# Mobile welding robot cart

**Who needs it and why**
- Fabrication shops that weld large steel parts in small batches. Moving each part to a fixed robot cell ties up the crane.
- They want a self-propelled cart that carries a complete MIG/MAG welding robot to the part.

**Work**
- From one standing place, reach seams up to 2.7 m out from either side of the chassis, 1.0 to 2.5 m above the floor.
- Payload 12 kg at the tool flange.
- Return to a taught point within ±0.5 mm.
- Weld at 300 A without pause.

**Driving**
- At least 0.4 m/s, on slopes of up to 3%.
- Two hours of driving without mains.
- Stand safely on the same slopes with the robot fully stretched.

**Size and mass**
- Chassis with its guards: at most 1,150 mm wide and 2,600 mm long.
- Height at most 4.2 m, for the shop gates.
- Mass at most 2,500 kg.

**Must fit**
- Tool flange to ISO 9409-1-50-4-M6.
- Mains 400 V, three-phase, 32 A.
- Two 40 L gas cylinders, 219 mm across, both carried on the cart.
- 15 kg wire spools, D300.

**People and surroundings**
- Indoor shop floor with spatter, grinding dust and people on foot.
- While driving, it must stop before it hurts anyone in its path.
- No single fault may defeat a stop.
- One padlock must make the whole machine safe to work on.

**Volume**
- 40 a year.

## Design

**Reaching far without holding the weight in the motors**

The reach sets the layout. A seam 2.7 m beyond the chassis lies about 3.2 m from any mast on its centre line. One large arm would need a shoulder that holds 14.7 kg (payload plus 2.7 kg of torch, bracket and camera) at that distance: 14.7 × 9.81 × 3.2 = 461 N m, before the weight of its own limbs. A gantry would have to straddle the part and could not drive down an aisle. A sliding beam would stick out about 2 m behind the mast when drawn in.

I choose a slewing mast with a lift and a folding horizontal boom, and hang a small six-axis arm under its end. Slew, elbow and the arm's first joint turn about vertical axes, so on a level floor bearings carry the weight and motors only accelerate it. The boom links are 1,480 and 865 mm, the arm's 680 and 620 mm: 3,645 mm to the wrist.

**Mast and lift**

With everything stretched, I estimate a moment of 3.7 kN m about the mast. The column is a welded box, 290 mm square with walls of 10 mm, and the front left 15 mm thick between its milled seats. Stress is small, about 4 MPa; stiffness decides. As a plain 10 mm box it has I = (290⁴ − 270⁴)/12 = 147 × 10⁶ mm⁴. At the top of the lift it leans 3.7 × 10⁶ × 2,600/(210,000 × 147 × 10⁶) = 0.31 mrad, or 1.2 mm at the torch. A 200 mm box with 8 mm walls would sag nearly four times as much, and could not take the counterweight inside.

Two size 35 rails carry four runner blocks, 464 mm apart in height. The moment loads each with 3,700/0.464/2 = 4.0 kN, against 49.5 kN. The moving parts weigh about 250 kg. An iron block of 220 × 200 × 600 mm, 190 kg, balances most of that over two chains. The rack drive gives 4 kN rated and 10 kN peak, so it could lift the load alone. The weight is there so that a failed brake or tooth releases only the difference. Those 60 kg can still crush someone, so a spring-applied clamp on one rail must catch the carriage. Loss of power must trip it, and so must the carriage's own speed, as the servo's encoder does not see a broken tooth. Its force, its room between the runner blocks and the way it reads that speed have to be worked out.

**Slew and elbow**

The stretched boom has about 800 kg m² about the mast. Reaching 10°/s in half a second takes 800 × 0.35 = 280 N m; the drive gives 650. A split, sprung pinion removes play at the ring. One arcminute in the gearbox, divided by 124/18, leaves 0.15 mm at the wrist.

At the elbow, the outer link and stretched arm hang with roughly 960 N m, more than the 900 N m of the reducer's main bearing. A ball bearing in the lower boss therefore shares the moment, and floats axially so that the two do not fight. They have about 160 kg m² about the elbow, so reaching 20°/s in half a second takes 160 × 0.7 = 112 N m, against 300.

**The arm**

Three sizes of joint module cover six axes. Each has a strain wave gear, frameless motor, brake, torque sensor and hollow shaft. With 12 kg beside the torch and the arm level, I estimate 350 N m at J2 and 150 at J3. J2's brake holds 4 × 120 = 480 N m and its gear peaks at 450, but the gear's mean rating is 280. J3 has 140 mean and 200 peak. Both need larger gears, rated for 350 and 150 N m plus what the heavier arm adds, and J2 a stronger motor, as the present one holds no more than 350 without pause. The next gear sizes are wider than today's housings, so both modules, the shoulder, the elbow and the upper arm's ends must grow with them. With the torch kit alone, J2 falls by at least 12 × 9.81 × 1.3 = 153 N m, to about 200. J1 uses J2's module without its gravity load. The wrist joints' 31 N m hold 12 kg up to 260 mm from their axes, or about 190 mm with the torch kit beside it.

The upper arm stands 125 mm to the side, so that the forearm folds past it.

**A cart that stays upright**

The stretched boom moves the centre of gravity sideways by about 380 kg m/2,220 kg = 0.17 m, and the wheels stand 0.43 m from the middle. I estimate that it tips at 11°. Battery and thick floor plate lie low for this reason.

Two front wheels drive. At 2,220 kg, a 3% slope takes 650 N and rolling about 440 N; the drives give 2 × 90/0.13 = 1,385 N. The rear wheels steer through Ackermann levers. Castors would need room to swing, and would push the cart aside on reversing. Turning the steered wheels at standstill takes about 2 × 0.5 × 5.4 kN × 29 mm = 157 N m, if friction acts at a third of the tyre's width. That is above the servo's rated 120 but below its 300 peak. The price is a turning radius of about 2.6 m.

Webs of 10 mm carry the mast's rear pad down to the floor plate, because the 8 mm deck alone would flex under it.

**Making forty a year**

Forty sets do not pay for press tools. Chassis, column and boom are mostly laser-cut S235, bent where that saves a seam, then welded. Welding distorts, so the seats for rails, slewing ring, blocks and elbow bearing are machined afterwards. The pedestal's ring recess and servo bore come from one setting, which fixes the gear centres.

The arm's five hollow limbs are sand-cast in A356, each round one core, with draft on the flat limbs and machined seats. Joint parts are turned from 7075, 6061 and steel. The arm's covers are printed in PA12. Drives, gears, bearings, rails, battery, scanners, feeder, torch and power source are bought.

**Cables, wire and stops**

The bundle rises through the slewing ring from a free loop, so that 1.2 m takes the twist. It follows a cable chain of 110 mm radius, runs through the lower beam and passes the elbow's hollow pin, whose liner has a 92 mm bore. The welding wire has its own conduit, drawn with bends no tighter than R115.

Scanners at both ends look 400 mm ahead; from 0.5 m/s the cart stops in 157 mm. At creep speed, contact edges take over. Stop buttons, scanners and contact edges reach the safety relay by two channels, and pairs of contactors in series cut the power to robot and arc, while the traction controller takes off its own torque. The padlockable isolator has a fourth pole that drops the contactor in the battery's case, so mains, traction and gas go off together.

**Assembly and service**

The chassis is fitted out first, then the pedestal. The column, already carrying weight, rails and rack, is craned onto two dowels. Carriage, outer link and elbow drive follow, then arm, torch, cabinet, power source and cylinders. A plugged 30 mm hole in the turntable passes over each inner-ring screw in turn, so they can be checked with the mast in place. The chain adjusters have a covered window, and side hatches open the battery bay.

**Check against the brief**

- Reach: met by calculation. With the flange pointing down, the torch gets about 3.0 m beyond the side at 2.5 m height, and further at 1.0 m.
- Payload 12 kg: within peaks and brakes, but missed as a continuous load at full stretch, where J2 and J3 exceed their gears' mean ratings.
- ±0.5 mm: to be tested. The cart has no jacks, so its tyres give as the boom slews. How much of that doesn't repeat has to be worked out before release; if it is too much, jacks must be added. The seam camera corrects on the joint.
- 300 A: met by the power source, 350 A without pause, and by the 500 A torch. How warm the welding cable gets in its bundle is to be tested.
- Speed and slope: met, 0.5 m/s against 0.4, and 1,385 N against 1,090 N.
- Two hours' driving: met by calculation. 7.2 kWh at about 1.6 kW lasts over 4 h.
- Standing on 3% (1.7°): 11° estimated; to be proved by a tilt test.
- Size: met, 950 mm over the hatch locks and about 1,040 mm over the rear wheels at full lock, 2,315 mm long, 3,795 mm high, against 1,150, 2,600 and 4,200 mm.
- Mass: met. I estimate 1,950 kg; adding up the pieces gives nearer 2,220 kg, against 2,500. What the changes below add must stay within the 280 kg between.
- Flange: met in bolt circle, threads, pilot, dowel and outside. The flange's 85 mm would be wider than the standard's 63 mm, so its front 6 mm are turned down to that.
- Mains, cylinders and spool: met. The 400 V, 32 A inlet gives 22 kVA. Before losses, the arc takes 300 A × 29 V = 8.7 kW, and the mast's and boom's servos, arm supply and charger 6.1 kW at full rating. The rack holds two 219 mm cylinders, the hub a 15 kg spool D300.
- Stopping for people in the cart's path: provided for; to be tested. Single faults: missed, as one failed brake or tooth still lets the lift fall, and one failed brake the arm, until they have the rail clamp and the second brakes. The wrist joints and, on a slope, the upright axes also rely on one brake each. What drops or swings if it fails has to be worked out before release, and a second brake or a lock added wherever that can hurt someone. The scanners guard the cart's path, not the boom's sweep, which each site must fence or supervise. A movable fence must therefore be delivered with the cart, though it is too long to ride on it. Its gate switches must stop robot and arc through the safety relay; its distance has to be worked out from the stretched reach and the stopping time.
- One padlock: missed in part. Mains, driving, steering and gas go off, but lift and arm hang on their brakes. A contactor outside the battery would leave its terminals and the leads between them live, so it sits in the battery's case, and of the battery's leads only the isolator's 2 A one stays live. But if the contactor's contacts weld, driving, steering and gas stay on behind the padlock, so it needs a second contactor in series, and a check that both have opened. The mains lead from the inlet up to the isolator also stays live, at 400 V, until the cart is unplugged. Each gas regulator has an outlet valve that closes without power, as the cylinders would otherwise have to be shut by hand; up to these valves the gas stays under pressure. J2 and J3 each need a second spring-applied brake, so that the arm stays up in any pose if one fails. It must close only once the joint stands: two brakes of 2 N m at once would stop J3 with 2 × 2 × 120 = 480 N m, against its peak of 200. Even the present one can reach 240, which J3's larger gear and the thicker forearm must bear. The brakes' room in the larger housings has to be worked out.
- Spatter and dust: to be tested. The cabinet has sealed doors and filtered air, and the arm's joints have shaft seals.
- 40 a year: not shown yet. The processes chosen need no press tools, but the hours of welding, machining and assembly for each cart have to be worked out.

Two more weak spots remain. At the bottom of the lift the boom's underside is at 1,022 mm, below the cabinet's top at 1,172 mm, so low work is done only ahead and to the sides. The forearm's casting sees an estimated 67 MPa at J3's peak, close to what A356 bears in fatigue; that needs a load test. A break would drop the torch, so the forearm's walls must first be thickened to leave a clear margin, which loads J2 and J3 more, and J3's motor must stay limited to 200 N m when the joint gets its larger gear. How thick they must be has to be worked out where the stress is highest.

None of the changes still to come is in the model that follows. I won't release it without the rail clamp, the fence, the second brakes of J2 and J3, the battery's second contactor, the thicker forearm, and the larger gears with their housings and J2's motor.

design.py (build123d, millimetres) builds the pieces and their assembly, and ends with product, the parts list, where each made piece names the folder of its shop programs. Its other words: bodies: what moves as one, the first standing still; joins: how the copies of a body hold; joints: a tree, each at 0 in the pose drawn; stops: copies that meet at the end of a range; loops: pins that close a linkage; couples: gears, screws, belts and cables; rolls: how it runs on the floor; cables: drawn only; order: each copy with the way it comes from, and how far; show: about six seconds of the product at work; along: threaded on before the wire is fixed; slings: cloth or cord fast to two bodies; yearly: how many are made in a year; spec: the ratings, loads, sizes and flows of such a product; drives: what moves each axis; tools: tool points with their payload. Part 1 of 7:

FILE: design.py
"""Mobile welding robot: a steered cart with slewing column, lift, folding boom and an inverted six-axis arm."""

import math
from dataclasses import dataclass
from functools import cache

from build123d import *


CLEAR = {2.5: 2.9, 3: 3.4, 4: 4.5, 5: 5.5, 6: 6.6, 8: 9, 10: 11, 12: 13.5, 16: 17.5}  # ISO 273 clearance holes
PITCH = {2.5: 0.45, 3: 0.5, 4: 0.7, 5: 0.8, 6: 1, 8: 1.25, 10: 1.5, 12: 1.75, 16: 2}
CAP_HEAD = {2.5: 4.5, 3: 5.5, 4: 7, 5: 8.5, 6: 10, 8: 13, 10: 16, 12: 18, 16: 24}  # ISO 4762; also the flats of ISO 4017
NUT_H = {6: 5.2, 10: 8.4, 12: 10.8}  # ISO 4032
FIT, LOOSE_FIT = 0.04, 0.12  # play of a turned pilot in a turned seat, and in a milled one
TIGHT, K5, N7 = 0.03, 0.012, 0.04  # interference in a hub, and at a bearing's shaft and housing seats
LEAD_IN, RUBBER_FIT = 0.5, 0.4
SMALL_BUSH, LARGE_BUSH = (22, 10), (58, 5)  # hole and length of the grommets for single leads, and for the bundle

# Cart: x along it, the column at -x.
CART_L, CART_W, DECK, SKIRT, CORNER = 1900, 940, 410, 50, 40
SIDE_T, DECK_T, FLOOR_T, WALL_T = 6, 8, 20, 10
SLOPE_TOP, SLOPE_FOOT, NOSE = -635, -890, 250
WHEELBASE, WHEEL_D, WHEEL_W, WHEEL_FACE, RIM_D, WHEEL_PCD, HUB_D = 1500, 260, 88, 420, 176, 95, 70
ARCH_R, ARCH_AT = 140, 122
HATCH, HATCH_Z, HATCH_GAP = (710, 303), 231.5, 2
HATCH_PLATE, HATCH_PLATE_AT, HATCH_LOCK_Z, LAMP, LAMP_AT = (80, 62), 181, 329, (126, 16), (468, 332)
BULKHEAD_AT, DRIVE_WALL_AT, STEER_WALL_AT = 400, 360, 285
PAD_WEB_AT, PAD_WEB_END, PAD_WEB_TAIL = 255, -170, 66  # under the rear pad, between its bolts
KINGPIN_AT, KINGPIN_T, LEVER_Z, LEVER_T, LEVER_L, ROD_T, CRANK_T, CRANK_SPREAD = 380, 12, 272, 20, 110, 8, 15, 20
ROD_FLANGE, ROD_SHOULDER = (20, 1), 10.2  # a tie rod lies on its screws' heads by the flanges of its bushes, and has 1.2 of room over it
UPRIGHT_W, UPRIGHT_T = 90, 25
# A steered wheel that skids with 6.4 kN on it and 3.2 kN across puts 140 MPa into its upright, 170 into its stub axle and 26 kN (standing: 8) into the kingpin bearing.
LEVER_IN, STEER_RANGE, WHEEL_LOCK = 28, 30, 37  # the levers point at the middle of the drive axle (Ackermann)
STEP_L, STEP_W, TRAY_L, TRAY_W, LEDGE_TOP, LEDGE_H, LEDGE_R = 165, 670, 250, 930, 112, 42, 100  # over the contact edges
BUMPER_T, BUMPER_LEAD = 20, (200, 88)  # the contact edge stands this far ahead of the steel
SCANNER, SCANNER_AT, SCANNER_EAR = (106, 106, 80), 62, 6  # one hangs under each ledge and looks out under its rim, 55 over the floor
# From 0.5 m/s the cart runs on for 75 and brakes in 82: the scanners stop it for what lies within 400 of either end, and 100 to each side of its width.
# At 0.1 m/s their fields shrink to the ledges' ends. It then stops in 8, and the contact edges give 10 after they switch.
LUG_AT, LUG_END, LUG_HOLE, PAD_H = 365, -745, (-862, 345, 52), 20
BATTERY, BATTERY_AT, CONTROLLER, FUSE_BLOCK, FOOT_EAR = (440, 560, 220), 60, (150, 200, 70), (70, 100, 45), 10

# The kingpins' crossed roller bearing, 50.9 kN at rest
KINGPIN_D = 80  # bore
KINGPIN_OD = 165  # outer diameter
KINGPIN_B = 22  # width
KINGPIN_PITCH = 124  # rollers' circle
KINGPIN_ROLLER = 8.8  # roller diameter, about
KINGPIN_N = 10  # holes in each ring
KINGPIN_PCI = 97  # inner ring's holes' circle
KINGPIN_TH = 5  # inner ring's thread, right through
KINGPIN_PCO = 148  # outer ring's holes' circle
KINGPIN_HOLE = 5.5  # outer ring's screw hole
KINGPIN_HEAD = 9.5  # counterbore diameter
KINGPIN_SINK = 5.4  # counterbore depth

# Pedestal and slewing ring.
SLEW_AT, SLEW_ANGLE, SLEW_RANGE = -540, -8.5, 180
PEDESTAL, PEDESTAL_T, PEDESTAL_BOLTS = (790, 750), 20, ((270, 335), (360, 232))
PAD_CLAMPS = 315, (180, 290)  # holes for the drilling jig and the mill's clamps
DRUM_D, DRUM_T, DRUM_TOP, DRUM_EAR, DRUM_LIP = 700, 2, 645, 22, (24, 6)
RING_BORE, RING_RACE, RING_H, RING_PCDS, SLEW_MODULE, RING_TEETH, SLEW_TEETH = 310, 400, 50, (350, 445), 4, 124, 18
RISER_D, RISER_WALL, TABLE_T, RING_RECESS, RISER_SPIGOT = 406.4, 10, 20, 2, 5
KEY_HOLE, KEY_NOTCH, KEY_ANGLE = 30, 24, 83.5  # behind the column: slewing brings this hole over each screw of the inner ring in turn
SLEW_PILOT, SLEW_BACKLASH, SLEW_FACES = 84, 0.1, (32, 56, 76)  # the split pinion's two halves, over the servo's flange
PINION_PLAY, PINION_PROUD, PINION_THREAD = 0.03, 1, (10, 22)  # the pinions slide onto their keys and stand proud of the shafts, whose centre holes are tapped
SLEW_HUB_END, LIFT_HUB, LIFT_RECESS = 76.5, (56, 12), (46, 15)  # the slew pinion's hub passes its sprung half; the lift pinion's reaches back to the gearbox, and its bolt is sunk

# Column: its y points away from the rails.
COLUMN, COLUMN_T, COLUMN_TOP, FOOT_L, FOOT_T = 290, 10, 3600, 500, 15
FOOT_BOLTS, GUSSET_AT, GUSSET_H = ((177, 125), (229, 125)), 95, 170
WINDOW, HEAD_PLATE, HEAD_T = (120, 145), (330, -240, 180), 12
CAP_W, CAP_FRONT, CAP_BACK, CAP_KNEE, CAP_TOP, CAP_RIDGE, CAP_T = 280, -232, 165, 3680, 3795, -174, 2
EYE_Z, EYE_REACH, EYE_D, EYE_PAD = 3470, 243, 45, (100, 130, 25)
SIDE_RING, SPARE_TAPS = (-25, 2210), (59, (3364, 3389))
RAIL_AT, RAIL_FOOT, RAIL_L, RAIL_PITCH, SEAT_DEPTH = 120, 665, 2930, 80, 5
FRONT_SPLICE = 2955  # the column's front is two plates, butt-welded and ground flush, one for each of its two settings on the mill
RAIL_W, RAIL_H, BLOCK_H, BLOCK_W, BLOCK_L, BLOCK_HOLES = 34, 29, 55, 70, 112, 50  # profile rail size 35
GUIDE_ROWS, GUIDE_AT, GUIDE_BAR = (877, 1302, 1519, 1821, 2122, 2208, 2508, 2726, 2813, 3028, 3118, 3332), 87, 20
WEIGHT, WEIGHT_L, WEIGHT_Y, WEIGHT_Z, SHOE_H = (220, 200), 600, 22, 1160, 60
WEIGHT_SHELF, WEIGHT_BUFFER = (130, 850, 15), (100, 25)
SPROCKET_TEETH, SPROCKET_D, SPROCKET_Z, CHAIN_AT, CHAIN_SLOT = 38, 192, 3680, 20, 72  # 10B chain, 19.6 over its pins
CHAIN_LUG_T, TAKE_UP, NUT_WINDOW = 20, 45, (100, 40)  # the adjusters' lock nuts stand over the carriage, their load nuts behind this window
LIFT_MODULE, LIFT_TEETH, LIFT_MOTOR_AT, RACK_W, RACK_PITCHES = 3, 30, (10, 3033), 30, (-196, 30)
LIFT_UP, LIFT_DOWN, STOP, STOP_FOOT = 230, 1800, (40, 65, 100), 25
SWITCH_AT, DOG, OVERRUN = (92.5, 3026), (16, 60, 6), 15  # the limit switch trips before each stop, which leaves 2000 of stroke
CHAIN_X, CHAIN_W, CHAIN_H, CHAIN_R, CHAIN_LINK, CHAIN_ENDS, CHAIN_LOOP = -232, 94, 44, 110, 66, (1010, 3010), 3216
CHAIN_FIXED, CABLE_EXIT, TROUGH, TROUGH_BRACKETS = -28, 810, (1250, 2507), (1293, 1890, 2483)
SPOOL_AT, SPOOL_D, SPOOL_W, SPOOL_BORE, SPOOL_PCD, WIRE_D, GUIDE_EYE = (190, 17, 1095), 290, 100, 52, 128, 235, (223, 131, 1343)

# Carriage and boom.
CARRIAGE_W, CARRIAGE_T, CARRIAGE_Z, BLOCK_Z, CARRIAGE_LIP = 310, 20, (2745, 3322), (2802, 3266), 8
CHEEK, CHEEK_ROWS, CARRIAGE_SPARES = (4, 48), (2812, 2846, 3195, 3229), (115, (2850, 2920, 3139, 3209))
INNER_LINK, BEAM_W, BEAM_H, BEAM_T, BEAM_Z, BOSS_D = 1480, 180, 100, 5, (2842, 3127), 220
WEB, GLAND_AT, BOOM_GUSSET_AT = (640, 1005), 322, 70
BEAM_SLOT, BEAM_INLET, FEEDER_INLET, CABLE_WAY = (430, 620), 260, (530, 192), 40
CONDUIT_D, CONDUIT_R, CONDUIT_LAST_R, CONDUIT_SLOT, CONDUIT_EXIT = 14, 150, 115, (-60, 620, 850), (180, 14)  # the wire bends elastically down to R105
UPPER_BOSS, LOWER_BOSS = (3106, 3253), (2822, 2966)
HUB_OD, HUB_Z, HUB_WALL, HUB_LID = 180, (2972, 3090), 10, (3072, 3103)
ELBOW_BEARING, ELBOW_BEARING_Z, PIN_BORE, PIN_PCD, PIN_RECESS = (130, 165, 18), 2946, 100, 117, 4  # 61826
LINER_BARB = (0.4, 3)  # height and length
BOSS_WINDOW, HUB_WINDOW, DRIVE_FLANGE, DRIVE_PCD, DRIVE_RECESS = 160, 136, 88, 62, 3
REDUCER_D, REDUCER_SEAT, REDUCER_PILOT, REDUCER_PCD, SERVO, SERVO_L = 140, 3228, 25, 164, 80, 123
OUTER_LINK, OUTER_W, OUTER_Z, ELBOW_ANGLE, ELBOW_RANGE, ARM_FACE, ARM_BOSS_TOP = 865, 150, 2986, 71, (-150, 142), 2960, 3110  # at 142 the feeder nears the inner boom
ARM_LID_RECESS, BASE_SLOT = (100, 2), (9, 11)  # the slot for the arm's second dowel: length, depth
FEEDER, FEEDER_AT, FEEDER_TILT, WIRE_LINE, OUTER_TOP_HOLE = (205, 172, 160), (575, 148, 3118), 10, (36, 66), (690, -30, 58)

# What stands on the deck.
CABINET, CABINET_AT, CABINET_T, DOOR, DOOR_GAP = (500, 900, 762), 140, 2, (440, 700), 2
DOOR_FOLD, DOOR_REBATE, DOOR_WAY, DOOR_SEAL = 12, 16, (356, 660), (12, 17.9)  # the seal lies inside the hinges and is squeezed by a tenth
VENT, VENT_HOLE, VENTS = (140, 150), 124, ((-193, 644), (190, 644), (-191, 100), (8, 100))
SOURCE_X, SOURCE_W, SOURCE_BACK, SOURCE_TOP = 705, 314, 440, 1290
SOURCE_FRONT = ((-270, 425), (-262, 624), (-217, 790), (-212, 1079), (-180, SOURCE_TOP))
RACK_TUBE, RACK_WALL, RACK_DEPTH, RACK_H, RACK_RUNG, RACK_FRAMES = 40, 3, 135, 1000, 590, (125, 425)
BOTTLE_D, BOTTLE_AT, BOTTLE_H, STRAP_Z, STRAP_W, STRAP_T = 219, 275, 1280, (440, 1043), 40, 3
GAS_BOX, GAS_BOX_T, GAS_BOX_R = (200, 590, 810), 2, 20

SHOULDER_DROP, UPPER_ARM, FOREARM, WRIST_OFFSET = 330, 680, 620, 75
J2_ANGLE, J3_ANGLE, J4_ANGLE, J5_ANGLE, J6_ANGLE = 38, 99, 15, 72, 38  # from plumb, from straight, roll, pitch, roll
ARM_RANGES = {"j1": 180, "j2": 180, "j3": 160, "j4": 180, "j5": 180, "j6": 180}  # each way
BASE_D, BASE_T, BASE_RIM, BASE_PCD = 205, 25, 15, 182
SHOULDER_TUBE, SHOULDER_WAIST, SHOULDER_BARREL, SHOULDER_BACK, SHOULDER_TAPER = 154, 136, 144, 78, 110
UPPER_FACE, UPPER_T, UPPER_ENDS, UPPER_EDGE, UPPER_PARTING = 125, 64, (142, 122), 20, 9  # the folded forearm, with its hose band, passes inside that face
UPPER_SPLIT, UPPER_SEAM, UPPER_SEAM_R = 54, 62, 5  # the end covers: their seat over the inner face, their seam from the axis, the radius between the two
UPPER_END_WALL, UPPER_END_FLOOR, UPPER_RAMPS = 8, 13.5, (60, 40)  # under the covers the arm stays a closed box, whose walls thin out over the ramps
UPPER_PANEL = (88, 66, 1)  # sunk between the covers: its widths at the ends, its depth
ELBOW_BARREL, ELBOW_BACK, ELBOW_STUB, ELBOW_FACE, ELBOW_ACCESS = 120, 40, 92, 72, 42
ROLL_END, NECK_AT, NECK_D, NECK_BORE = 192, 152, 70, (163, 28)
SLAB_FACE, SLAB_T, SLAB_W, SLAB_EDGE, SLAB_SPLIT, SLAB_SEAM = 64, 50, 94, 20, 29, 42
SLAB_SEAM_R, SLAB_ROOT_WALL, SLAB_ROOT_RUN, SLAB_RAMP = 5, 16, 15, 50  # the covers' seats end in a radius; by the neck the side walls run on thick past the seam, then thin out
WRIST_BARREL, WRIST_BACK, WRIST_NOSE, WRIST_WAIST = 90, 36, 62, 58
BLEND = 10
CAST_WALL, PAD_T, COVER_WALL, CAP_H, DRAFT = 5, 10, 3, 12, 1.5
CAP_RIM = 10  # in a cap with a narrower rim the screws' counterbores are open to the outside
TOOL_D, TOOL_T, TOOL_GRIP = 85, 32, 8
TOOL_PCD, TOOL_PILOT, TOOL_NOSE = 50, 31.5, (63, 6)  # ISO 9409-1-50-4-M6; the nose's outside and length
CAMERA_T, CAMERA_AT, CAMERA_D, CAMERA_TAB = 35, 85, 22, (44, 104)
CAMERA_TILT, CAMERA_SEAT = 10, 18  # it looks at the seam 35 ahead of the wire
BRACKET_W, BRACKET_FOOT, BRACKET_BAR, BRACKET_KNEE = 48, 23, (34, 54), 205
TORCH_AT, TORCH_D, TORCH_BODY, TORCH_BEND, TORCH_ANGLE, TORCH_REACH, NECK_SLEEVE = 125, 46, (175, 340), 488, 45, 145, (23, 435)
CLAMP_AT, CLAMP_T, CLAMP_HALF = 277, 30, 35
BAND_AT, BAND_W, BAND_T, HOSE_D, HOSE_EYE = 290, 30, 4, 36, (-22, 22)

# Joint modules. Their z runs from the output face in towards the motor.
PILOT, LINK_GAP, SEAT_RING, LEAD_HOLE, SHIM, SPLINE_SCREWS = 2, 0.5, 15, 5, 0.2, 12
REGISTER, CUP_RECESS, LIP, CUP_FIT, REGISTER_LEAD = 3, 2, 1.5, 0.02, 0.3  # length of the pilots that line up gear and motor, the flexspline's seat, a pilot lip's wall, the cup's play, their chamfer
# These pilots and their seats are finish-turned to g6 and H7, so that some play is always left.
GAUGE_COUNT, LEAD_NOTCH = 8, 4
PROUD = 12  # the wrist's two modules stand this far out of it, in a recess of the next link
SEAT_SHORT = 0.2  # the output bearing, sold up to 0.12 under its width, stands this proud of its seats, so that the clamp rings press on it


@dataclass(frozen=True)
class JointSize:
    name: str
    housing: tuple  # outside, bolt circle, thread, holes, every how many holds the module itself
    output: tuple  # bore of the crossed roller bearing, clamp ring's thickness, bolt circle, thread, screws, dowel
    roller: tuple  # the crossed roller bearing's outside and width
    lands: tuple  # thickness of the bearing's shoulder, of the flange's disc, of the sensor, of the motor's flange
    gear: tuple  # size, ratio, outside, width, bolt circle, thread, screws of the cup, length of the cup
    cup: tuple  # pitch circle, boss, its thickness, bolt circle
    motor: tuple  # outside, air gap, rotor's bore, stack, end winding, N m
    ball: tuple  # the input shaft's bearings: bore, outside, width
    washer: tuple  # the wave washer at the front one: bore, outside, thickness, height as fitted, free height, N
    tube: tuple  # cable tube: outside, bore
    tube_ball: tuple  # its rear bearing: bore, outside, width
    brake: tuple  # outside, length, N m
    board: tuple  # name, outside, bolt circle
    room: float  # cored room round the motor
    screws: tuple  # lengths: module, into the link, circular spline, flexspline
    rating: tuple  # rated and peak N m, degrees a second

    def __getitem__(self, plane):
        """Where a face of the stack lies."""
        bearing = self.output[1]
        spline = bearing + self.roller[1] + self.lands[0] + 0.5 + self.lands[1]
        sensor = spline + self.gear[7]
        motor = sensor + self.lands[2] - 1
        stack = motor + 2 + self.motor[4]
        wall = stack + self.motor[3] + self.motor[4] + 1.5
        brake = wall + self.ball[2] + 2
        encoder = brake + self.brake[1]
        return {"heads": PILOT + LINK_GAP + self.housing[2] + 0.5 * (self.housing[2] > 3), "bearing": bearing, "shoulder": bearing + self.roller[1], "disc": spline - self.lands[1], "spline": spline, "sensor": sensor,
                "motor": motor, "seat": motor + self.lands[3], "stack": stack, "wall": wall, "brake": brake, "encoder": encoder, "reader": encoder + 4.5 + self.tube_ball[2], "board": encoder + 11 + self.tube_ball[2]}[plane]


LARGE = JointSize("Large", (132, 123, 4, 16, 4), (90, 12, 72, 6, 8, 5), (115, 13), (3, 11, 8, 8), (32, 120, 110, 18, 100, 5, 8, 44), (81, 68, 5, 54), (100, 74, 62, 25, 5.5, 3.9),
                  (30, 42, 7), (35, 41.6, 0.5, 2, 4, 75), (20, 17), (20, 27, 4), (96, 16, 4), ("Large", 80, 70), 128, (90, 100, 25, 16), (280, 450, 120))
MEDIUM = JointSize("Medium", (105, 96, 4, 12, 4), (70, 12, 54, 5, 8, 5), (86, 8), (3, 12, 8, 8), (25, 120, 85, 10, 75, 4, 8, 37), (63, 52, 4, 42), (76, 54, 44, 24, 5, 1.9),
                   (25, 37, 7), (31, 36.6, 0.4, 1.7, 3.8, 60), (20, 17), (20, 27, 4), (80, 14, 2), ("Large", 80, 70), 104, (80, 90, 16, 12), (140, 200, 180))
SMALL = JointSize("Small", (80, 72.5, 3, 9, 3), (40, 9, 29, 4, 6, 2), (65, 10), (1.5, 5, 4.5, 5.5), (17, 100, 60, 8, 54, 3, 6, 27), (43, 35, 3.5, 28), (50, 34, 26, 14, 4, 0.42),
                  (15, 24, 5), (19.6, 23.6, 0.25, 1, 2, 30), (10, 8), (10, 15, 3), (56, 10, 0.6), ("Small", 58, 49), 70, (55, 65, 12, 10), (31, 60, 180))
# The large output bearing (SX011818 size, 47 kN at rest) takes 8.9 kN when J2's peak tilts J1.
# A joint's rating is the mean load that its gear lasts under. Stretched level with 12 kg beside the torch, J2 takes about 350 N m and J3 150:
# over that mean, at or under the 350 and 170 that the motors hold without pause, and under the peaks and the brakes' 480 and 240.
JOINT_SIZES = (LARGE, MEDIUM, SMALL)
BOARD_T, BOARD_PLUGS = 1.6, {"motor": 0, "in": 92, "out": 148, "encoder": 215, "torque": 245, "brake": 271}  # where the plugs stand round a drive board
TERMINALS_AT, TERMINAL_PITCH, TERMINAL_HOLE = 32.2, 10.3, {3: 3.2, 4: 4.3}  # the large board has a screw terminal for each phase, and a pair each for the supply in and out
BETWEEN_SUPPLIES = (BOARD_PLUGS["in"] + BOARD_PLUGS["out"]) / 2


# ---------------------------------------------------------------- features that many pieces share

X, Y, Z = Vector(1, 0, 0), Vector(0, 1, 0), Vector(0, 0, 1)
UP, DOWN = (Align.CENTER, Align.CENTER, Align.MIN), (Align.CENTER, Align.CENTER, Align.MAX)
CUT, SHARP = Mode.SUBTRACT, "sharp"
SIDES = (-1, 1)


def at(x=0, y=0, z=0, out=Z):
    """A place whose own z points along out."""
    return Plane((x, y, z), Y if abs(out.X) > 0.9 else X, out).location


def circle(diameter, count, z=0, out=Z, start=0):
    """Places on a bolt circle about Z."""
    return [Rot(0, 0, start + 360 * k / count) * at(diameter / 2, 0, z, out) for k in range(count)]


def on(frame, places):
    return [frame * place for place in places]


def lifted(places, height):
    return [place * Pos(0, 0, height) for place in places]


def section(*corners, edge=LEAD_IN):
    """Half the section of a round piece from its corners (diameter, z); the outside corners are chamfered, unless they are marked SHARP."""
    points = [Vector(d / 2, z) for d, z, *_ in corners]
    sense = sum(a.cross(b).Z for a, b in zip(points, points[1:] + points[:1]))
    outline = []
    for a, b, c, corner in zip(points[-1:] + points, points, points[1:] + points[:1], corners):
        back, ahead = (a - b).normalized(), (c - b).normalized()
        broken = edge and SHARP not in corner and b.X > 0 and ahead.cross(back).Z * sense > 0 and abs(ahead.dot(back)) < 0.3 and min((a - b).length, (c - b).length) > 1.5 * edge
        size = min(edge, 0.4 * (a - b).length, 0.4 * (c - b).length)
        outline += [b + back * size, b + ahead * size] if broken else [b]
    with BuildSketch(Plane.XZ) as half:
        Polygon(*(outline if sense > 0 else outline[::-1]), align=None)
    return half.sketch


def ring(bore, outside, z0, z1, edge=LEAD_IN):
    return section((bore, z0), (outside, z0), (outside, z1), (bore, z1), edge=edge)


def shape(plane, *corners):
    """A polygon on a plane; a corner (u, v, radius) is rounded."""
    points = [c[:2] for c in corners]
    anticlockwise = sum(a[0] * b[1] - a[1] * b[0] for a, b in zip(points, points[1:] + points[:1])) > 0
    with BuildSketch(plane) as outline:
        Polygon(*(points if anticlockwise else points[::-1]), align=None)
        for u, v, radius in (c for c in corners if len(c) == 3):
            fillet(outline.vertices().sort_by_distance((u, v, 0))[0], radius)
    return outline.sketch


def strip(plane, thickness, *corners):
    """The section of folded sheet, from the corners (u, v, inside radius) of one face; the metal lies to the left."""
    points = [Vector(c[:2]) for c in corners]
    ways = [(b - a).normalized() for a, b in zip(points, points[1:])]
    near, far = [], []
    for p, corner, before, after in zip(points, corners, ways[:1] + ways, ways + ways[-1:]):
        q = p + Z.cross(before + after) * thickness / (1 + before.dot(after))
        turns_left = before.cross(after).Z > 0
        near.append((p.X, p.Y, *(r + thickness * turns_left for r in corner[2:])))
        far.append((q.X, q.Y, *(r + thickness * (not turns_left) for r in corner[2:])))
    return shape(plane, *near, *far[::-1])


def block(x0, x1, y0, y1, z0, z1, mode=Mode.ADD):
    with Locations(((x0 + x1) / 2, (y0 + y1) / 2, (z0 + z1) / 2)):
        Box(abs(x1 - x0), abs(y1 - y0), abs(z1 - z0), mode=mode)


def pad(places, length, width, height, radius, mode=Mode.ADD):
    """Rounded rectangles that rise from their places; a negative height sinks them."""
    with BuildSketch(*(Plane(place) for place in places)) as outline:
        RectangleRounded(length, width, radius)
    extrude(outline.sketch, height, mode=mode)


def bosses(places, diameter, height):
    with Locations(*places):
        Cylinder(diameter / 2, height, align=UP)


def plate(thickness, *corners, plane=Plane.XY):
    """A polygon, thickened along its plane's normal."""
    extrude(shape(plane, *corners), thickness, dir=plane.z_dir)


def grid(xs, ys, z=0, out=Z):
    return [at(x, y, z, out) for x in xs for y in ys]


def both(size):
    return -size, size


def holes(places, diameter, depth):
    """Holes that sink from their places. Threads are drawn at their major diameter."""
    with Locations(*places):
        Cylinder(diameter / 2, depth, align=DOWN, mode=CUT)


def counterbores(places, m, depth, sink):
    holes(places, CLEAR[m], depth)
    holes(places, CAP_HEAD[m] + 1.2, sink)


def countersinks(places, m, depth):
    """For ISO 10642 heads."""
    holes(places, CLEAR[m], depth)
    with Locations(*places):
        Cone(m / 2, 1.12 * m, 0.62 * m, align=DOWN, mode=CUT)


def tapped(places, m, depth):
    """The threads of a bought unit, for its entry among the pieces."""
    return [{"male": False, "d": m, "pitch": PITCH[m], "from": list(p.position), "to": list((p * Pos(0, 0, -depth)).position)} for p in places]


def fine_thread(male, diameter, pitch, z0, z1):
    """A thread on a bought piece's own axis."""
    return {"male": male, "d": diameter, "pitch": pitch, "from": [0, 0, z0], "to": [0, 0, z1]}


def teeth(module, count, backlash=0.15):
    """The outline of a spur gear with 20 degree flanks, one tooth on X."""
    pitch = module * count / 2
    base = pitch * math.cos(math.radians(20))

    def half_tooth(radius):
        involute = lambda r: math.tan(a := math.acos(min(base / r, 1))) - a
        return (math.pi * module / 2 - backlash) / (2 * pitch) + involute(pitch) - involute(radius)

    radii = [pitch + module * k for k in ((-1.25, 0, 1) if count > 60 else (-1.25, -0.6, 0, 0.5, 1))]
    flank = [(r, -half_tooth(r)) for r in radii] + [(r, half_tooth(r)) for r in radii[::-1]]
    return shape(Plane.XY, *((r * math.cos(a + math.tau * k / count), r * math.sin(a + math.tau * k / count)) for k in range(count) for r, a in flank))


# ---------------------------------------------------------------- standard parts

def make_cap_screw(m, length):  # ISO 4762
    with BuildPart() as screw:
        revolve(section((0, -length), (0.8 * m, -length), (m, 0.1 * m - length), (m, 0), (CAP_HEAD[m], 0), (CAP_HEAD[m], m), (0, m), edge=0), Axis.Z)
        with BuildSketch(Plane.XY.offset(m)):
            RegularPolygon(0.4 * m, 6, major_radius=False)
        extrude(amount=-0.55 * m, mode=CUT)
    return screw.part


def make_button_screw(m, length):  # ISO 7380
    with BuildPart() as screw:
        revolve(section((0, -length), (0.8 * m, -length), (m, 0.1 * m - length), (m, 0), (1.75 * m, 0), (1.7 * m, 0.25 * m), (0.85 * m, 0.55 * m), (0, 0.55 * m), edge=0), Axis.Z)
        with BuildSketch(Plane.XY.offset(0.55 * m)):
            RegularPolygon(0.31 * m, 6, major_radius=False)
        extrude(amount=-0.35 * m, mode=CUT)
    return screw.part


def make_sunk_screw(m, length):  # ISO 10642
    with BuildPart() as screw:
        revolve(section((0, -length), (0.8 * m, -length), (m, 0.1 * m - length), (m, -0.62 * m), (2.24 * m, 0), (0, 0), edge=0), Axis.Z)
        with BuildSketch():
            RegularPolygon(0.31 * m, 6, major_radius=False)
        extrude(amount=-0.4 * m, mode=CUT)
    return screw.part


def make_hex_bolt(m, length):  # ISO 4017
    with BuildPart() as bolt:
        revolve(section((0, -length), (0.85 * m, -length), (m, 0.075 * m - length), (m, 0), (0, 0), edge=0), Axis.Z)
        with BuildSketch():
            RegularPolygon(CAP_HEAD[m] / 2, 6, major_radius=False)
        extrude(amount=0.625 * m)
    return bolt.part


def make_nut(m):  # ISO 4032
    with BuildPart() as nut:
        with BuildSketch():
            RegularPolygon(CAP_HEAD[m] / 2, 6, major_radius=False)
            Circle(m / 2, mode=CUT)
        extrude(amount=NUT_H[m])
    return nut.part


def make_set_screw(m, length):  # ISO 4026
    with BuildPart() as screw:
        revolve(section((0, -length), (0.78 * m, -length), (m, 0.12 * m - length), (m, 0), (0, 0), edge=0), Axis.Z)
        with BuildSketch():
            RegularPolygon(m / 4, 6, major_radius=False)
        extrude(amount=-m, mode=CUT)
    return screw.part


def make_dowel(diameter, length):  # ISO 2338
    with BuildPart() as pin:
        revolve(ring(0, diameter, 0, length, edge=0.3), Axis.Z)
    return pin.part


def make_wave_washer(bore, outside, thickness, height):
    """Three waves, drawn at the height to which they are pressed."""
    wave, turns = (height - thickness) / 2, [math.radians(angle) for angle in range(0, 360, 10)]
    rims = [Edge.make_spline([(d / 2 * math.cos(a), d / 2 * math.sin(a), wave + wave * math.cos(3 * a)) for a in turns], periodic=True) for d in (bore, outside)]
    with BuildPart() as washer:
        extrude(Face.make_surface_from_curves(*rims), thickness, dir=Z)
    return washer.part


def make_inner_ring(bore, outside, width):
    """The inner ring of a rolling bearing, with its race."""
    race = bore + 0.4 * (outside - bore)
    with BuildPart() as inner:
        revolve(section((bore, 0), (race, 0), (race, 0.3 * width), (race - 0.3 * width, width / 2), (race, 0.7 * width), (race, width), (bore, width)), Axis.Z)
    return inner.part


def make_outer_ring(bore, outside, width):
    """The outer ring with its balls or rollers and seals."""
    race = bore + 0.4 * (outside - bore) + 0.08
    with BuildPart() as outer:
        revolve(section((race, 0), (outside, 0), (outside, width), (race, width), (race, 0.7 * width), (race - 0.3 * width, width / 2), (race, 0.3 * width)), Axis.Z)
    return outer.part


def make_seal(bore, outside, width):
    """A radial lip seal, its back on z = 0. It is drawn free: the lip presses on its shaft, the rim on its bore."""
    rim, lip = outside + RUBBER_FIT / 2, bore - 1.5 * RUBBER_FIT
    with BuildPart() as seal:
        revolve(section((bore + 1, 0), (outside - 1, 0), (rim, 0.5), (rim, width - 0.5), (outside - 1, width), (outside - 1.6, width), (bore + 2, 0.4 * width), (bore + 1.5, 0.8 * width), (lip, 0.7 * width), edge=0), Axis.Z)
    return seal.part


def make_cable_bush(hole, wall):
    """It lines a hole in a plate; its collar lies on z = 0."""
    with BuildPart() as bush:
        revolve(section((hole - 4, -wall), (hole + RUBBER_FIT, -wall), (hole + RUBBER_FIT, 0), (hole + 6, 0), (hole + 6, 2), (hole - 4, 2), edge=0.3), Axis.Z)
    return bush.part


def make_blind_grommet(hole):
    """It shuts a hole; its collar lies on z = 0."""
    with BuildPart() as plug:
        revolve(section((0, -4), (hole + RUBBER_FIT, -4), (hole + RUBBER_FIT, 0), (hole + 3, 0), (hole + 3, 1.2), (0, 1.2), edge=0.3), Axis.Z)
    return plug.part


def make_earth_stud():
    with BuildPart() as stud:
        revolve(section((0, 0), (8, 0), (8, 1), (12, 1), (12, 4), (10, 4), (10, 9), (6, 9), (6, 16), (0, 16), edge=0), Axis.Z)
    return stud.part


# ---------------------------------------------------------------- the lists that the assembly fills

STEEL, SHEET, ALLOY, HARD_ALLOY, CAST_ALLOY = "mild steel S235", "steel DC01", "aluminium 6061-T6", "aluminium 7075-T6", "aluminium A356"
YELLOW, NAVY, LIGHT_GREY, BLACK = "#bdb848 paint", "#272d43 paint", "#c9c9c6 paint", "#232426 paint"
# Cap screws are of class 12.9, the others 10.9. All go in with medium thread locker, which the joins leave out
SCREW_NORMS = {"Cap screw": "ISO4762", "Button screw": "ISO7380", "Sunk screw": "ISO10642", "Hex bolt": "ISO4017", "Set screw": "ISO4026"}
PIECES, PLACES, BODIES = {}, {}, {"cart": []}
JOINS, JOINTS, LOOPS, COUPLES, STOPS, DRIVES = [], [], [], [], [], []


def made(material, finish):
    return {"material": material, "finish": finish}


def bought(name, material, finish, grams, **more):
    return {"bought": name, "material": material, "finish": finish, "grams": grams, **more}


def bearing_pieces(name, title, grams):
    return {f"{name} inner ring": bought(title, "bearing steel", "bright steel", round(0.35 * grams, 1)), f"{name} outer ring": bought(title, "bearing steel", "bright steel", round(0.65 * grams, 1))}


def point(frame, x=0, y=0, z=0):
    return [round(v, 3) for v in (frame * Pos(x, y, z)).position]


def way(frame, direction=Z):
    return [round(v, 5) for v in (frame * Pos(direction)).position - frame.position]


def join(kind, one, *others):
    JOINS.extend([one, other, kind] for other in others)


def joint(name, parent, child, frame, limits=None, kind="hinge", **more):
    """A joint about or along the frame's z."""
    JOINTS.append({"name": name, "type": kind, "on": parent, "moves": child, "at": point(frame), "axis": way(frame), **({"range": list(limits)} if limits else {}), **more})


def drive(name, by, rated, peak, speed, brake=True):
    DRIVES.append({"joint": name, "by": list(by), "rated": rated, "peak": peak, "speed": speed, "brake": brake})


def placed(piece, solid):
    return [place * solid for place in PLACES[piece]]


class Group:
    """A sub-assembly and its steps. Places and ways are given in its frame, and copies go to its body."""

    def __init__(self, name, frame, body):
        self.name, self.frame, self.body, self.steps = name, frame, body, []

    def copy(self, piece, place, body=None):
        PLACES.setdefault(piece, []).append(self.frame * place)
        BODIES.setdefault(body or self.body, []).append(name := f"{piece}-{len(PLACES[piece])}")
        return name

    def step(self, copies, come, travel):
        """They come in a straight line from that side, or along a list of moves, given from their place outward."""
        route = {"path": [way(self.frame, move) for move in come]} if isinstance(come, list) else {"from": way(self.frame, come), "travel": travel}
        self.steps.append({"put": copies, **route})
        return copies

    def put(self, piece, place=Location(), come=Z, travel=300, body=None):
        return self.step([self.copy(piece, place, body)], come, travel)[0]

    def several(self, piece, places, come=Z, travel=300):
        return self.step([self.copy(piece, place) for place in places], come, travel)

    def unit(self, parts, place=Location(), come=Z, travel=300):
        """The parts of one bought unit, each with its body."""
        return self.step([self.copy(piece, place, body) for piece, body in parts.items()], come, travel)

    def bearing(self, name, place, inner, outer, come=Z, travel=300):
        return self.unit({f"{name} inner ring": inner, f"{name} outer ring": outer}, place, come, travel)

    def screws(self, kind, m, length, places, body=None, beside=None):
        """Where there is no way in along their axes, each is brought in from beside: from either side along that direction, or from all round for Z."""
        piece = f"{kind} M{m}x{length}"
        PIECES.setdefault(piece, {"bought": f"{SCREW_NORMS[kind]} M{m}x{length}", "finish": "zinc steel" if kind == "Sunk screw" or m == 10 else "blackened steel"})
        copies = [self.copy(piece, place, body) for place in places]
        if beside is None:
            return self.step(copies, Vector(way(places[0])), length + m)
        for copy, place in zip(copies, places):
            across = Vector(place.position.X, place.position.Y) if beside == Z else beside * place.position.dot(beside)
            self.step([copy], [Vector(way(place)) * (length + 3 * m), across.normalized() * 500], 0)

    def bush(self, host, seat, hole, wall, come=None):
        """Pushes a rubber bush into a cable hole of that copy."""
        piece = f"Cable bush {hole}x{wall}"
        PIECES.setdefault(piece, bought(f"push-in grommet for a {hole} mm hole, {wall} long", "rubber EPDM", "black rubber", max(hole * wall // 60, 1)))
        join("press", host, self.put(piece, seat, come or Vector(way(seat)), wall + 4))

    def dowels(self, host, diameter, length, places):
        """Drives dowels into that copy's reamed holes; a place is a dowel's inner end."""
        piece = f"Dowel {diameter}x{length}"
        PIECES.setdefault(piece, {"bought": f"ISO2338 {diameter}x{length}"})
        join("press", host, *self.several(piece, places, Vector(way(places[0])), length + 10))

    def earth(self, host, seat):
        """Shoots a stud for an earth lead onto that copy."""
        PIECES.setdefault("Earth stud", bought("earthing weld stud M6 x 16 with cable lug, lock washer and nut", "steel", "copper", 9))
        self.weld("Earth stud", seat, host, come=Vector(way(seat)), travel=20)

    def weld(self, piece, place, *to, come=Z, travel=300):
        """Puts a piece and MAG-welds it to those copies."""
        join("weld", copy := self.put(piece, place, come, travel), *to)
        return copy

    def take(self, group, come=Z, travel=300):
        self.steps.append({"group": group.name, "steps": group.steps})
        self.step([f"@{group.name}"], come, travel)


# ---------------------------------------------------------------- chassis

AXLE, AXLE_Z, FLOOR_TOP, UNDER_DECK = WHEELBASE / 2, WHEEL_D / 2, SKIRT + FLOOR_T, DECK - DECK_T
INSIDE_L, INSIDE_W, WRAP = CART_L / 2 - SIDE_T, CART_W / 2 - SIDE_T, -SLOPE_FOOT
PAD_TOP, SLOPE = DECK + PAD_H, (DECK - NOSE) / (SLOPE_TOP - SLOPE_FOOT)
SLOPE_KNEE = SLOPE_FOOT - DECK_T * math.tan(math.atan(SLOPE) / 2)
SLEW_CENTRES = SLEW_MODULE * (RING_TEETH + SLEW_TEETH) / 2
PEDESTAL_HOLES = [(SLEW_AT + sx * x, sy * y) for x, y in PEDESTAL_BOLTS for sx in SIDES for sy in SIDES]
HATCH_HOLES = [at(x, 0, HATCH_Z + z, -Y) for x in both(HATCH[0] / 2 - 16) for z in both(120)]
CABINET_FEET = grid((CABINET_AT - 190, CABINET_AT + 190), both(380), DECK)
SOURCE_FEET = grid((SOURCE_X - SOURCE_W / 2 - 12, SOURCE_X + SOURCE_W / 2 + 12), (-200, 400), DECK)
BATTERY_FEET = grid((BATTERY_AT - 190, BATTERY_AT + 190), both(230), FLOOR_TOP, -Z)
CONTROLLER_AT, FUSE_BLOCK_AT = (at(BATTERY_AT + x, 380, FLOOR_TOP) * Rot(0, 0, 90) for x in (0, -250))
PEDESTAL_DOWELS = [at(-270, 0, PAD_TOP), at(260, 160, PAD_TOP)]  # about the slewing axis
HATCH_LOCK, BUMPER_HOLE = at(0, 0, HATCH_LOCK_Z, -Y), at(CART_L / 2, *BUMPER_LEAD, X)
PORT_SEATS, PORT_HOLES = [at(x, 0, HATCH_Z, -Y) for x in both(HATCH_PLATE_AT)], grid(both(14), [22]) + grid(both(33), [-24])
SOCKET_SEATS, GAS_HOLE = [at(CART_L / 2, y, 350, X) for y in both(42)], at(CART_L / 2, 0, 310, X)
SCANNER_SEAT = at(SCANNER_AT, 0, LEDGE_TOP - SIDE_T, -Z)
NOSE_FRAME, TAIL_FRAME = Rot(0, 0, 180) * Pos(CART_L / 2, 0, 0), Pos(CART_L / 2, 0, 0)
STEER_HOLES = on(Pos(AXLE, 0, SKIRT), circle(132, 6, 0, -Z))
WHEEL_DRIVE_HOLES = circle(145, 6)
SHELF_Z, CHASSIS_EARTH = LEVER_Z + LEVER_T + KINGPIN_T + KINGPIN_B, at(BULKHEAD_AT - WALL_T / 2, -340, 130, -X)
KINGPIN_INNER, KINGPIN_OUTER, KINGPIN_HOLES = circle(KINGPIN_PCI, KINGPIN_N, 0, -Z), circle(KINGPIN_PCO, KINGPIN_N, 0, -Z, 180 / KINGPIN_N), circle(52, 4, start=45)
CRANK_HOLES = circle(48, 6, LEVER_Z, start=30)


def ears(length, out=Z):
    """The two screw holes of a device that lies on its back."""
    return grid([0], both(length / 2 + 9), 0, out)


FLOOR_EARS = on(CONTROLLER_AT, ears(CONTROLLER[1], -Z)) + on(FUSE_BLOCK_AT, ears(FUSE_BLOCK[1], -Z))


def make_floor():
    with BuildPart() as floor:
        pad([at(z=SKIRT)], 2 * INSIDE_L, 2 * INSIDE_W, FLOOR_T, CORNER - SIDE_T)
        pad(grid([-AXLE], both(DRIVE_WALL_AT - WALL_T / 2 + 100), SKIRT), 2 * ARCH_R, 200, FLOOR_T, 12, CUT)
        pad(grid([AXLE - 15], both(STEER_WALL_AT + 120), SKIRT), 2 * ARCH_R + 50, 210, FLOOR_T, 12, CUT)
        holes([at(AXLE, 0, FLOOR_TOP)], 111, FLOOR_T)
        pad([at(AXLE - LEVER_L, 0, SKIRT)], 30, 2 * CRANK_SPREAD + 30, FLOOR_T, 14, CUT)  # the driver's way to the tie rods
        holes(STEER_HOLES, 8, FLOOR_T)
        countersinks(lifted(BATTERY_FEET + FLOOR_EARS, FLOOR_T), 8, FLOOR_T)
    return floor.part


def make_side_plate():
    with BuildPart() as side:
        plate(SIDE_T, (-WRAP, SKIRT), (WRAP, SKIRT), (WRAP, UNDER_DECK), (SLOPE_TOP, UNDER_DECK, 13), (-WRAP, NOSE - DECK_T), plane=Plane.XZ.offset(-SIDE_T / 2))
        for side_x in SIDES:
            holes([at(side_x * AXLE, -SIDE_T, ARCH_AT, -Y)], 2 * ARCH_R, 2 * SIDE_T)
            block(side_x * (AXLE - ARCH_R), side_x * WRAP, -SIDE_T, SIDE_T, 0, ARCH_AT, CUT)
            block(side_x * AXLE, side_x * WRAP, -SIDE_T, SIDE_T, 0, ARCH_AT + 48, CUT)
        pad([at(0, SIDE_T, HATCH_Z, -Y)], *HATCH, 2 * SIDE_T, 4, CUT)
        pad([at(x, SIDE_T, LAMP_AT[1], -Y) for x in both(LAMP_AT[0])], *LAMP, 2 * SIDE_T, 3, CUT)
    return side.part


def end_plate(top):
    with BuildPart() as end:
        extrude(strip(Plane.XY.offset(SKIRT), SIDE_T, (WRAP, -CART_W / 2), (CART_L / 2, -CART_W / 2, CORNER - SIDE_T), (CART_L / 2, CART_W / 2, CORNER - SIDE_T), (WRAP, CART_W / 2)), top - SKIRT)
        holes([BUMPER_HOLE], SMALL_BUSH[0], SIDE_T)
        if top == UNDER_DECK:
            holes(SOCKET_SEATS, 32.5, SIDE_T)  # mains and work lead
            holes([GAS_HOLE], SMALL_BUSH[0], SIDE_T)
    return end.part


def make_front_plate():
    return end_plate(NOSE - DECK_T)


def make_rear_plate():
    return end_plate(UNDER_DECK)


def make_bulkhead():
    with BuildPart() as wall:
        block(-WALL_T / 2, WALL_T / 2, -INSIDE_W, INSIDE_W, FLOOR_TOP, UNDER_DECK)
        pad([at(-WALL_T, 0, 275, X)], 2 * INSIDE_W - 90, 150, 2 * WALL_T, 30, CUT)
    return wall.part


def make_drive_wall():
    end = -BULKHEAD_AT - WALL_T / 2
    with BuildPart() as wall:
        plate(WALL_T, (-INSIDE_L, FLOOR_TOP), *((x - AXLE, z) for x, z in ((-120, FLOOR_TOP), (-120, SKIRT), (120, SKIRT), (120, FLOOR_TOP))), (end, FLOOR_TOP), (end, UNDER_DECK), (SLOPE_TOP, UNDER_DECK, 13), (SLOPE_FOOT, NOSE - DECK_T), (-INSIDE_L, NOSE - DECK_T), plane=Plane.XZ.offset(-WALL_T / 2))
        holes([at(-AXLE, -WALL_T / 2, AXLE_Z, -Y)], 101, WALL_T)
        holes(on(at(-AXLE, -WALL_T / 2, AXLE_Z, -Y), WHEEL_DRIVE_HOLES), 8, WALL_T)
    return wall.part


def make_pad_web():
    """It takes the rear pad's load down to the floor, and runs on over the battery to the other bulkhead."""
    span, tail = BULKHEAD_AT - WALL_T / 2, UNDER_DECK - PAD_WEB_TAIL
    with BuildPart() as web:
        plate(WALL_T, (-span, FLOOR_TOP), (PAD_WEB_END, FLOOR_TOP), (PAD_WEB_END, tail, 40), (span, tail), (span, UNDER_DECK), (-span, UNDER_DECK), plane=Plane.XZ.offset(-WALL_T / 2))
    return web.part


def make_steering_wall():
    with BuildPart() as wall:
        block(AXLE - 70, INSIDE_L, -WALL_T / 2, WALL_T / 2, FLOOR_TOP, UNDER_DECK)
        holes([at(AXLE + 90, -WALL_T, 190, -Y)], 100, 2 * WALL_T)
        pad([at(AXLE - 70, -WALL_T, LEVER_Z - 2, Y)], 70, 60, 2 * WALL_T, 10, CUT)  # room for the lever at full lock
    return wall.part


def make_kingpin_shelf():
    with BuildPart() as shelf:
        block(-100, 100, STEER_WALL_AT + WALL_T / 2 - KINGPIN_AT, INSIDE_W - KINGPIN_AT, 0, 20)
        holes([at(z=20)], KINGPIN_PITCH + 10, 20)
        holes(KINGPIN_OUTER, 5, 20)
    return shelf.part

def make_deck():
    with BuildPart() as deck:
        extrude(strip(Plane.XZ, DECK_T, (-CART_L / 2, NOSE - DECK_T), (SLOPE_FOOT, NOSE - DECK_T, 12), (SLOPE_TOP, UNDER_DECK, 12), (CART_L / 2, UNDER_DECK)), CART_W / 2, both=True)
        pad([at()], CART_L, CART_W, DECK + 1, CORNER, Mode.INTERSECT)
        holes([at(SLEW_AT + 20, 0, DECK), at(CABINET_AT, -150, DECK)], 130, DECK_T)  # cable ways
        holes([at(SLEW_AT + SLEW_CENTRES, 0, DECK)], 170, DECK_T)
        holes([at(480, 0, DECK)], 80, DECK_T)
        pad([at(SOURCE_X - 15, 0, DECK)], 250, 130, -DECK_T, 20, CUT)  # way to the steering crank
        holes(CABINET_FEET + SOURCE_FEET, 8, DECK_T)
        holes([Pos(SLEW_AT, 0, -PAD_H) * PEDESTAL_DOWELS[1], *(at(x, y, DECK) for x, y in PEDESTAL_HOLES if x > SLEW_AT)], 22, DECK_T)  # run-out for tap and reamer
    return deck.part


def on_slope(x):
    """The height of the deck's sloping top."""
    return NOSE + (x - SLOPE_KNEE) * SLOPE


def make_lifting_plate():
    front = SLEW_AT - PEDESTAL[0] / 2 - 5
    with BuildPart() as lug:
        plate(20, (front, NOSE), (SLOPE_KNEE, NOSE, 13), (LUG_END, on_slope(LUG_END)), (LUG_END, DECK), (front, DECK), plane=Plane.XZ.offset(-10))
        holes([at(LUG_HOLE[0], -10, LUG_HOLE[1], -Y)], LUG_HOLE[2], 20)
    return lug.part


def front_pad_blank():
    with BuildPart() as shelf:
        block(SLEW_AT - PEDESTAL[0] / 2 - 5, LUG_END, -LUG_AT - 10, LUG_AT + 10, DECK, PAD_TOP + SEAT_DEPTH)
    return shelf.part


def tapped_pad(blank):
    with BuildPart() as shelf:
        add(blank)
        holes([at(x, y, PAD_TOP + SEAT_DEPTH) for x, y in PEDESTAL_HOLES], 16, PAD_H + SEAT_DEPTH)
        holes(on(Pos(SLEW_AT, 0, SEAT_DEPTH), PEDESTAL_DOWELS), 12, PAD_H + SEAT_DEPTH)
        holes([at(SLEW_AT + x, side * y, PAD_TOP + SEAT_DEPTH) for x in both(PAD_CLAMPS[0]) for y in PAD_CLAMPS[1] for side in SIDES], CLEAR[6], PAD_H + SEAT_DEPTH)
    return shelf.part


def pedestal_pad(blank):
    """On the welded chassis both pads are tapped and reamed from one jig and faced to one plane; they stay bare."""
    with BuildPart() as shelf:
        add(tapped_pad(blank))
        split(bisect_by=Plane.XY.offset(PAD_TOP), keep=Keep.BOTTOM)
    return shelf.part


def make_front_pad():
    return pedestal_pad(front_pad_blank())


def make_pad_rib():
    with BuildPart() as rib:
        block(LUG_END - 5 - WALL_T, LUG_END - 5, 10 - LUG_AT, LUG_AT - 10, on_slope(LUG_END - 5), DECK)
    return rib.part


def rear_pad_blank():
    with BuildPart() as shelf:
        block(SLEW_AT + 225, SLEW_AT + PEDESTAL[0] / 2, -PEDESTAL[1] / 2, PEDESTAL[1] / 2, DECK, PAD_TOP + SEAT_DEPTH)
        pad([at(SLEW_AT + 250, 0, DECK)], 240, 240, PAD_H + SEAT_DEPTH, 20, CUT)
    return shelf.part


def make_rear_pad():
    return pedestal_pad(rear_pad_blank())


def make_hatch_stop():
    with BuildPart() as stop:
        block(-14, 34, 0, SIDE_T, -140, 140)
        holes([at(0, 0, z, -Y) for z in both(120)], 6, SIDE_T)
    return stop.part


def make_hatch():
    with BuildPart() as hatch:
        pad([at(0, 0, HATCH_Z, Y)], HATCH[0] - 2 * HATCH_GAP, HATCH[1] - 2 * HATCH_GAP, SIDE_T, 3)
        countersinks(HATCH_HOLES, 6, SIDE_T)
        holes([seat * p for seat in PORT_SEATS for p in PORT_HOLES], 4, SIDE_T)
        pad(PORT_SEATS, 52, 26, -SIDE_T, 10, CUT)  # finger holes to lift it out by
        holes([HATCH_LOCK], 22.5, SIDE_T)
    return hatch.part


def make_port_cover():
    with BuildPart() as cover:
        pad([at()], *HATCH_PLATE, 3, 3)
        countersinks(lifted(PORT_HOLES, 3), 4, 3)
    return cover.part


def make_hatch_lock():
    with BuildPart() as lock:
        revolve(section((10.1, -16), (22, -16), (22, 0), (30, 0), (26, 5), (10.1, 5)), Axis.Z)
    return lock.part


def make_hatch_lock_tongue():
    tip = HATCH_Z + HATCH[1] / 2 - HATCH_LOCK_Z + 12
    with BuildPart() as tongue:
        bosses([at(z=-16.1)], 10, 21)
        plate(16, (-10, -19), (-10, -16.1), (24, -16.1), (40, -SIDE_T - 0.2), (tip, -SIDE_T - 0.2), (tip, -SIDE_T - 3), (41, -SIDE_T - 3), (25, -19), plane=Plane.YZ.offset(-8))
        block(-1, 1, -3.5, 3.5, -4, 5, CUT)  # keyway
    return tongue.part


def make_marker_lamp():
    with BuildPart() as lamp:
        pad([at()], LAMP[0] - 0.6, LAMP[1] - 0.6, -12, 3)
        pad([at()], LAMP[0] + 3, LAMP[1] + 3, 1.5, 4)
    return lamp.part


def ledge_outline(length, width, start, radius, inset=0):
    length, half = length - inset, width / 2 - inset
    return (start, -half), (length, -half, radius), (length, half, radius), (start, half)


def ledge_top(length, width):
    with BuildPart() as top:
        plate(SIDE_T, *ledge_outline(length, width, 0, LEDGE_R - BUMPER_T, BUMPER_T), plane=Plane.XY.offset(LEDGE_TOP - SIDE_T))
        holes(on(SCANNER_SEAT, ears(SCANNER[1])), 5, SIDE_T)
    return top.part


def ledge_rim(length, width, start=0):
    with BuildPart() as rim:
        extrude(strip(Plane.XY.offset(LEDGE_TOP - LEDGE_H), SIDE_T, *ledge_outline(length, width, start, LEDGE_R - BUMPER_T - SIDE_T, BUMPER_T)), LEDGE_H - SIDE_T)
        holes([at(length - BUMPER_T, *BUMPER_LEAD, X)], 9, SIDE_T)  # for the contact edge's lead
    return rim.part


def make_step():
    return ledge_top(STEP_L, STEP_W)


def make_step_rim():
    return ledge_rim(STEP_L, STEP_W)


def make_tray():
    return ledge_top(TRAY_L, TRAY_W)


def make_tray_rim():
    return ledge_rim(TRAY_L, TRAY_W, -1)  # its ends reach the chassis' rounded corners


def bumper(length, width):
    """A contact edge that is bonded round the outside of a ledge, over its whole height."""
    with BuildPart() as edge:
        extrude(strip(Plane.XY.offset(LEDGE_TOP - LEDGE_H), BUMPER_T, *ledge_outline(length, width, 0, LEDGE_R - BUMPER_T)), LEDGE_H)
    return edge.part


def make_step_bumper():
    return bumper(STEP_L, STEP_W)


def make_tray_bumper():
    return bumper(TRAY_L, TRAY_W)


def make_laser_scanner():
    """It hangs head down; the cone is its window."""
    length, width, height = SCANNER
    with BuildPart() as scanner:
        pad([at()], length, width, 38, 12)
        pad([at()], 40, width + 32, SCANNER_EAR, 3)
        revolve(section((0, 38), (72, 38), (86, height - 6), (86, height), (0, height), edge=1), Axis.Z)
        holes(lifted(ears(width), SCANNER_EAR), CLEAR[5], SCANNER_EAR)
    return scanner.part


# ---------------------------------------------------------------- wheels and steering; a wheel's z points outward from its seat

WHEEL_HOLES = circle(WHEEL_PCD, 6)
WHEEL_OUT = CART_W / 2 - WHEEL_FACE
DRIVE_SEAT, UPRIGHT_FACE = DRIVE_WALL_AT + WALL_T / 2 - WHEEL_FACE, -50
WHEEL_BEARING, WHEEL_BEARING_Z, HUB_SEAL, AXLE_STUB = (35, 62, 18), (-39, 5), (45, 62, 7), 40  # two 32007 back to back
CONE_PLAY, END_FLOAT, AXLE_WASHER_T = 0.02, 0.05, 8  # the cones stand still and slide onto their seat (g6); the spacer between them is ground to give the float
HUB_BACK, CONE_FACE = UPRIGHT_FACE + 2, WHEEL_BEARING_Z[1] + WHEEL_BEARING[2] + END_FLOAT
ROD_L, LEVER_LEAN, LEVER_REACH = KINGPIN_AT - LEVER_IN - CRANK_SPREAD, math.degrees(math.atan2(LEVER_IN, LEVER_L)), math.hypot(LEVER_IN, LEVER_L)


def make_tyre():
    with BuildPart() as tyre:
        revolve(shape(Plane.XZ, (RIM_D / 2, WHEEL_OUT - WHEEL_W), (WHEEL_D / 2, WHEEL_OUT - WHEEL_W + 3, 12), (WHEEL_D / 2, WHEEL_OUT - 3, 12), (RIM_D / 2, WHEEL_OUT)), Axis.Z)
    return tyre.part


def make_rim():
    back, front = WHEEL_OUT - WHEEL_W, WHEEL_OUT
    with BuildPart() as rim:
        revolve(section((HUB_D + 0.2, 0), (RIM_D - 10, 0), (RIM_D - 10, back), (RIM_D, back), (RIM_D, front), (RIM_D - 12, front), (RIM_D - 20, front - 8), (RIM_D - 32, front - 9), (RIM_D - 46, 14), (RIM_D - 56, 10), (HUB_D + 0.2, 10), edge=1), Axis.Z)
        holes(lifted(WHEEL_HOLES, 10), CLEAR[10], 10)
    return rim.part


def make_wheel_drive_case():
    with BuildPart() as case:
        revolve(section((0, DRIVE_SEAT - 290), (92, DRIVE_SEAT - 290), (92, DRIVE_SEAT - 110), (100, DRIVE_SEAT - 105), (100, DRIVE_SEAT), (162, DRIVE_SEAT), (162, DRIVE_SEAT + 12), (60.1, DRIVE_SEAT + 12), (60.1, DRIVE_SEAT - 50), (0, DRIVE_SEAT - 50), edge=1), Axis.Z)
        holes(lifted(WHEEL_DRIVE_HOLES, DRIVE_SEAT + 12), CLEAR[8], 12)
    return case.part


def make_wheel_drive_hub():
    with BuildPart() as hub:
        revolve(section((0, DRIVE_SEAT - 49.9), (60, DRIVE_SEAT - 49.9), (60, DRIVE_SEAT + 12.1), (80, DRIVE_SEAT + 12.1), (80, -18), (116, -18), (116, 0), (HUB_D, 0), (HUB_D, 34), (50, 42), (18, 42), (18, 36), (0, 36), edge=1), Axis.Z)
        holes(WHEEL_HOLES, 10, 18)
    return hub.part


def make_wheel_hub():
    (inner, outer), seat, width = WHEEL_BEARING_Z, WHEEL_BEARING[1] - N7, WHEEL_BEARING[2]
    with BuildPart() as hub:
        revolve(section((seat, HUB_BACK), (HUB_D + 10, HUB_BACK), (HUB_D + 10, -18), (116, -18), (116, 0), (HUB_D, 0), (HUB_D, 34), (seat, 34), (seat, outer), (seat - 6, outer), (seat - 6, inner + width), (seat, inner + width)), Axis.Z)
        holes(WHEEL_HOLES, 10, 18)
    return hub.part


def make_hub_cap():
    seat = WHEEL_BEARING[1] + RUBBER_FIT
    with BuildPart() as cap:
        revolve(section((seat - 6, 28), (seat, 28), (seat, 34), (HUB_D - 2, 34), (50, 43), (18, 43), (18, 42), (0, 42), (0, 40), (44, 40), (seat - 6, 35), edge=0), Axis.Z)
    return cap.part


def make_stub_axle():
    """It ends inside the outer cone, so that the end bolt clamps cones and spacer against its shoulder."""
    (inner, outer), seat, root = WHEEL_BEARING_Z, WHEEL_BEARING[0] - CONE_PLAY, UPRIGHT_FACE - UPRIGHT_T - 8
    end = outer + WHEEL_BEARING[2] - 1
    with BuildPart() as axle:
        revolve(section((0, root), (AXLE_STUB - 0.3, root), (AXLE_STUB - 0.3, UPRIGHT_FACE), (HUB_SEAL[0], UPRIGHT_FACE), (HUB_SEAL[0], inner), (seat, inner), (seat, end), (0, end)), Axis.Z)
        holes([at(z=end)], 10, 22)
    return axle.part


def make_cone_spacer():
    (inner, outer), (bore, _, width) = WHEEL_BEARING_Z, WHEEL_BEARING
    with BuildPart() as spacer:
        revolve(ring(bore + 0.2, bore + 9, inner + width, outer + END_FLOAT), Axis.Z)
    return spacer.part


def make_axle_washer():
    with BuildPart() as washer:
        revolve(ring(CLEAR[10], WHEEL_BEARING[0] + 9, 0, AXLE_WASHER_T), Axis.Z)
    return washer.part


def make_upright():
    half, top = UPRIGHT_W / 2, LEVER_Z - AXLE_Z
    with BuildPart() as upright:
        plate(UPRIGHT_T, (-half, top), (-half, -half, 36), (half, -half, 36), (half, top))
        holes([at(z=UPRIGHT_T)], AXLE_STUB, UPRIGHT_T)
    return upright.part
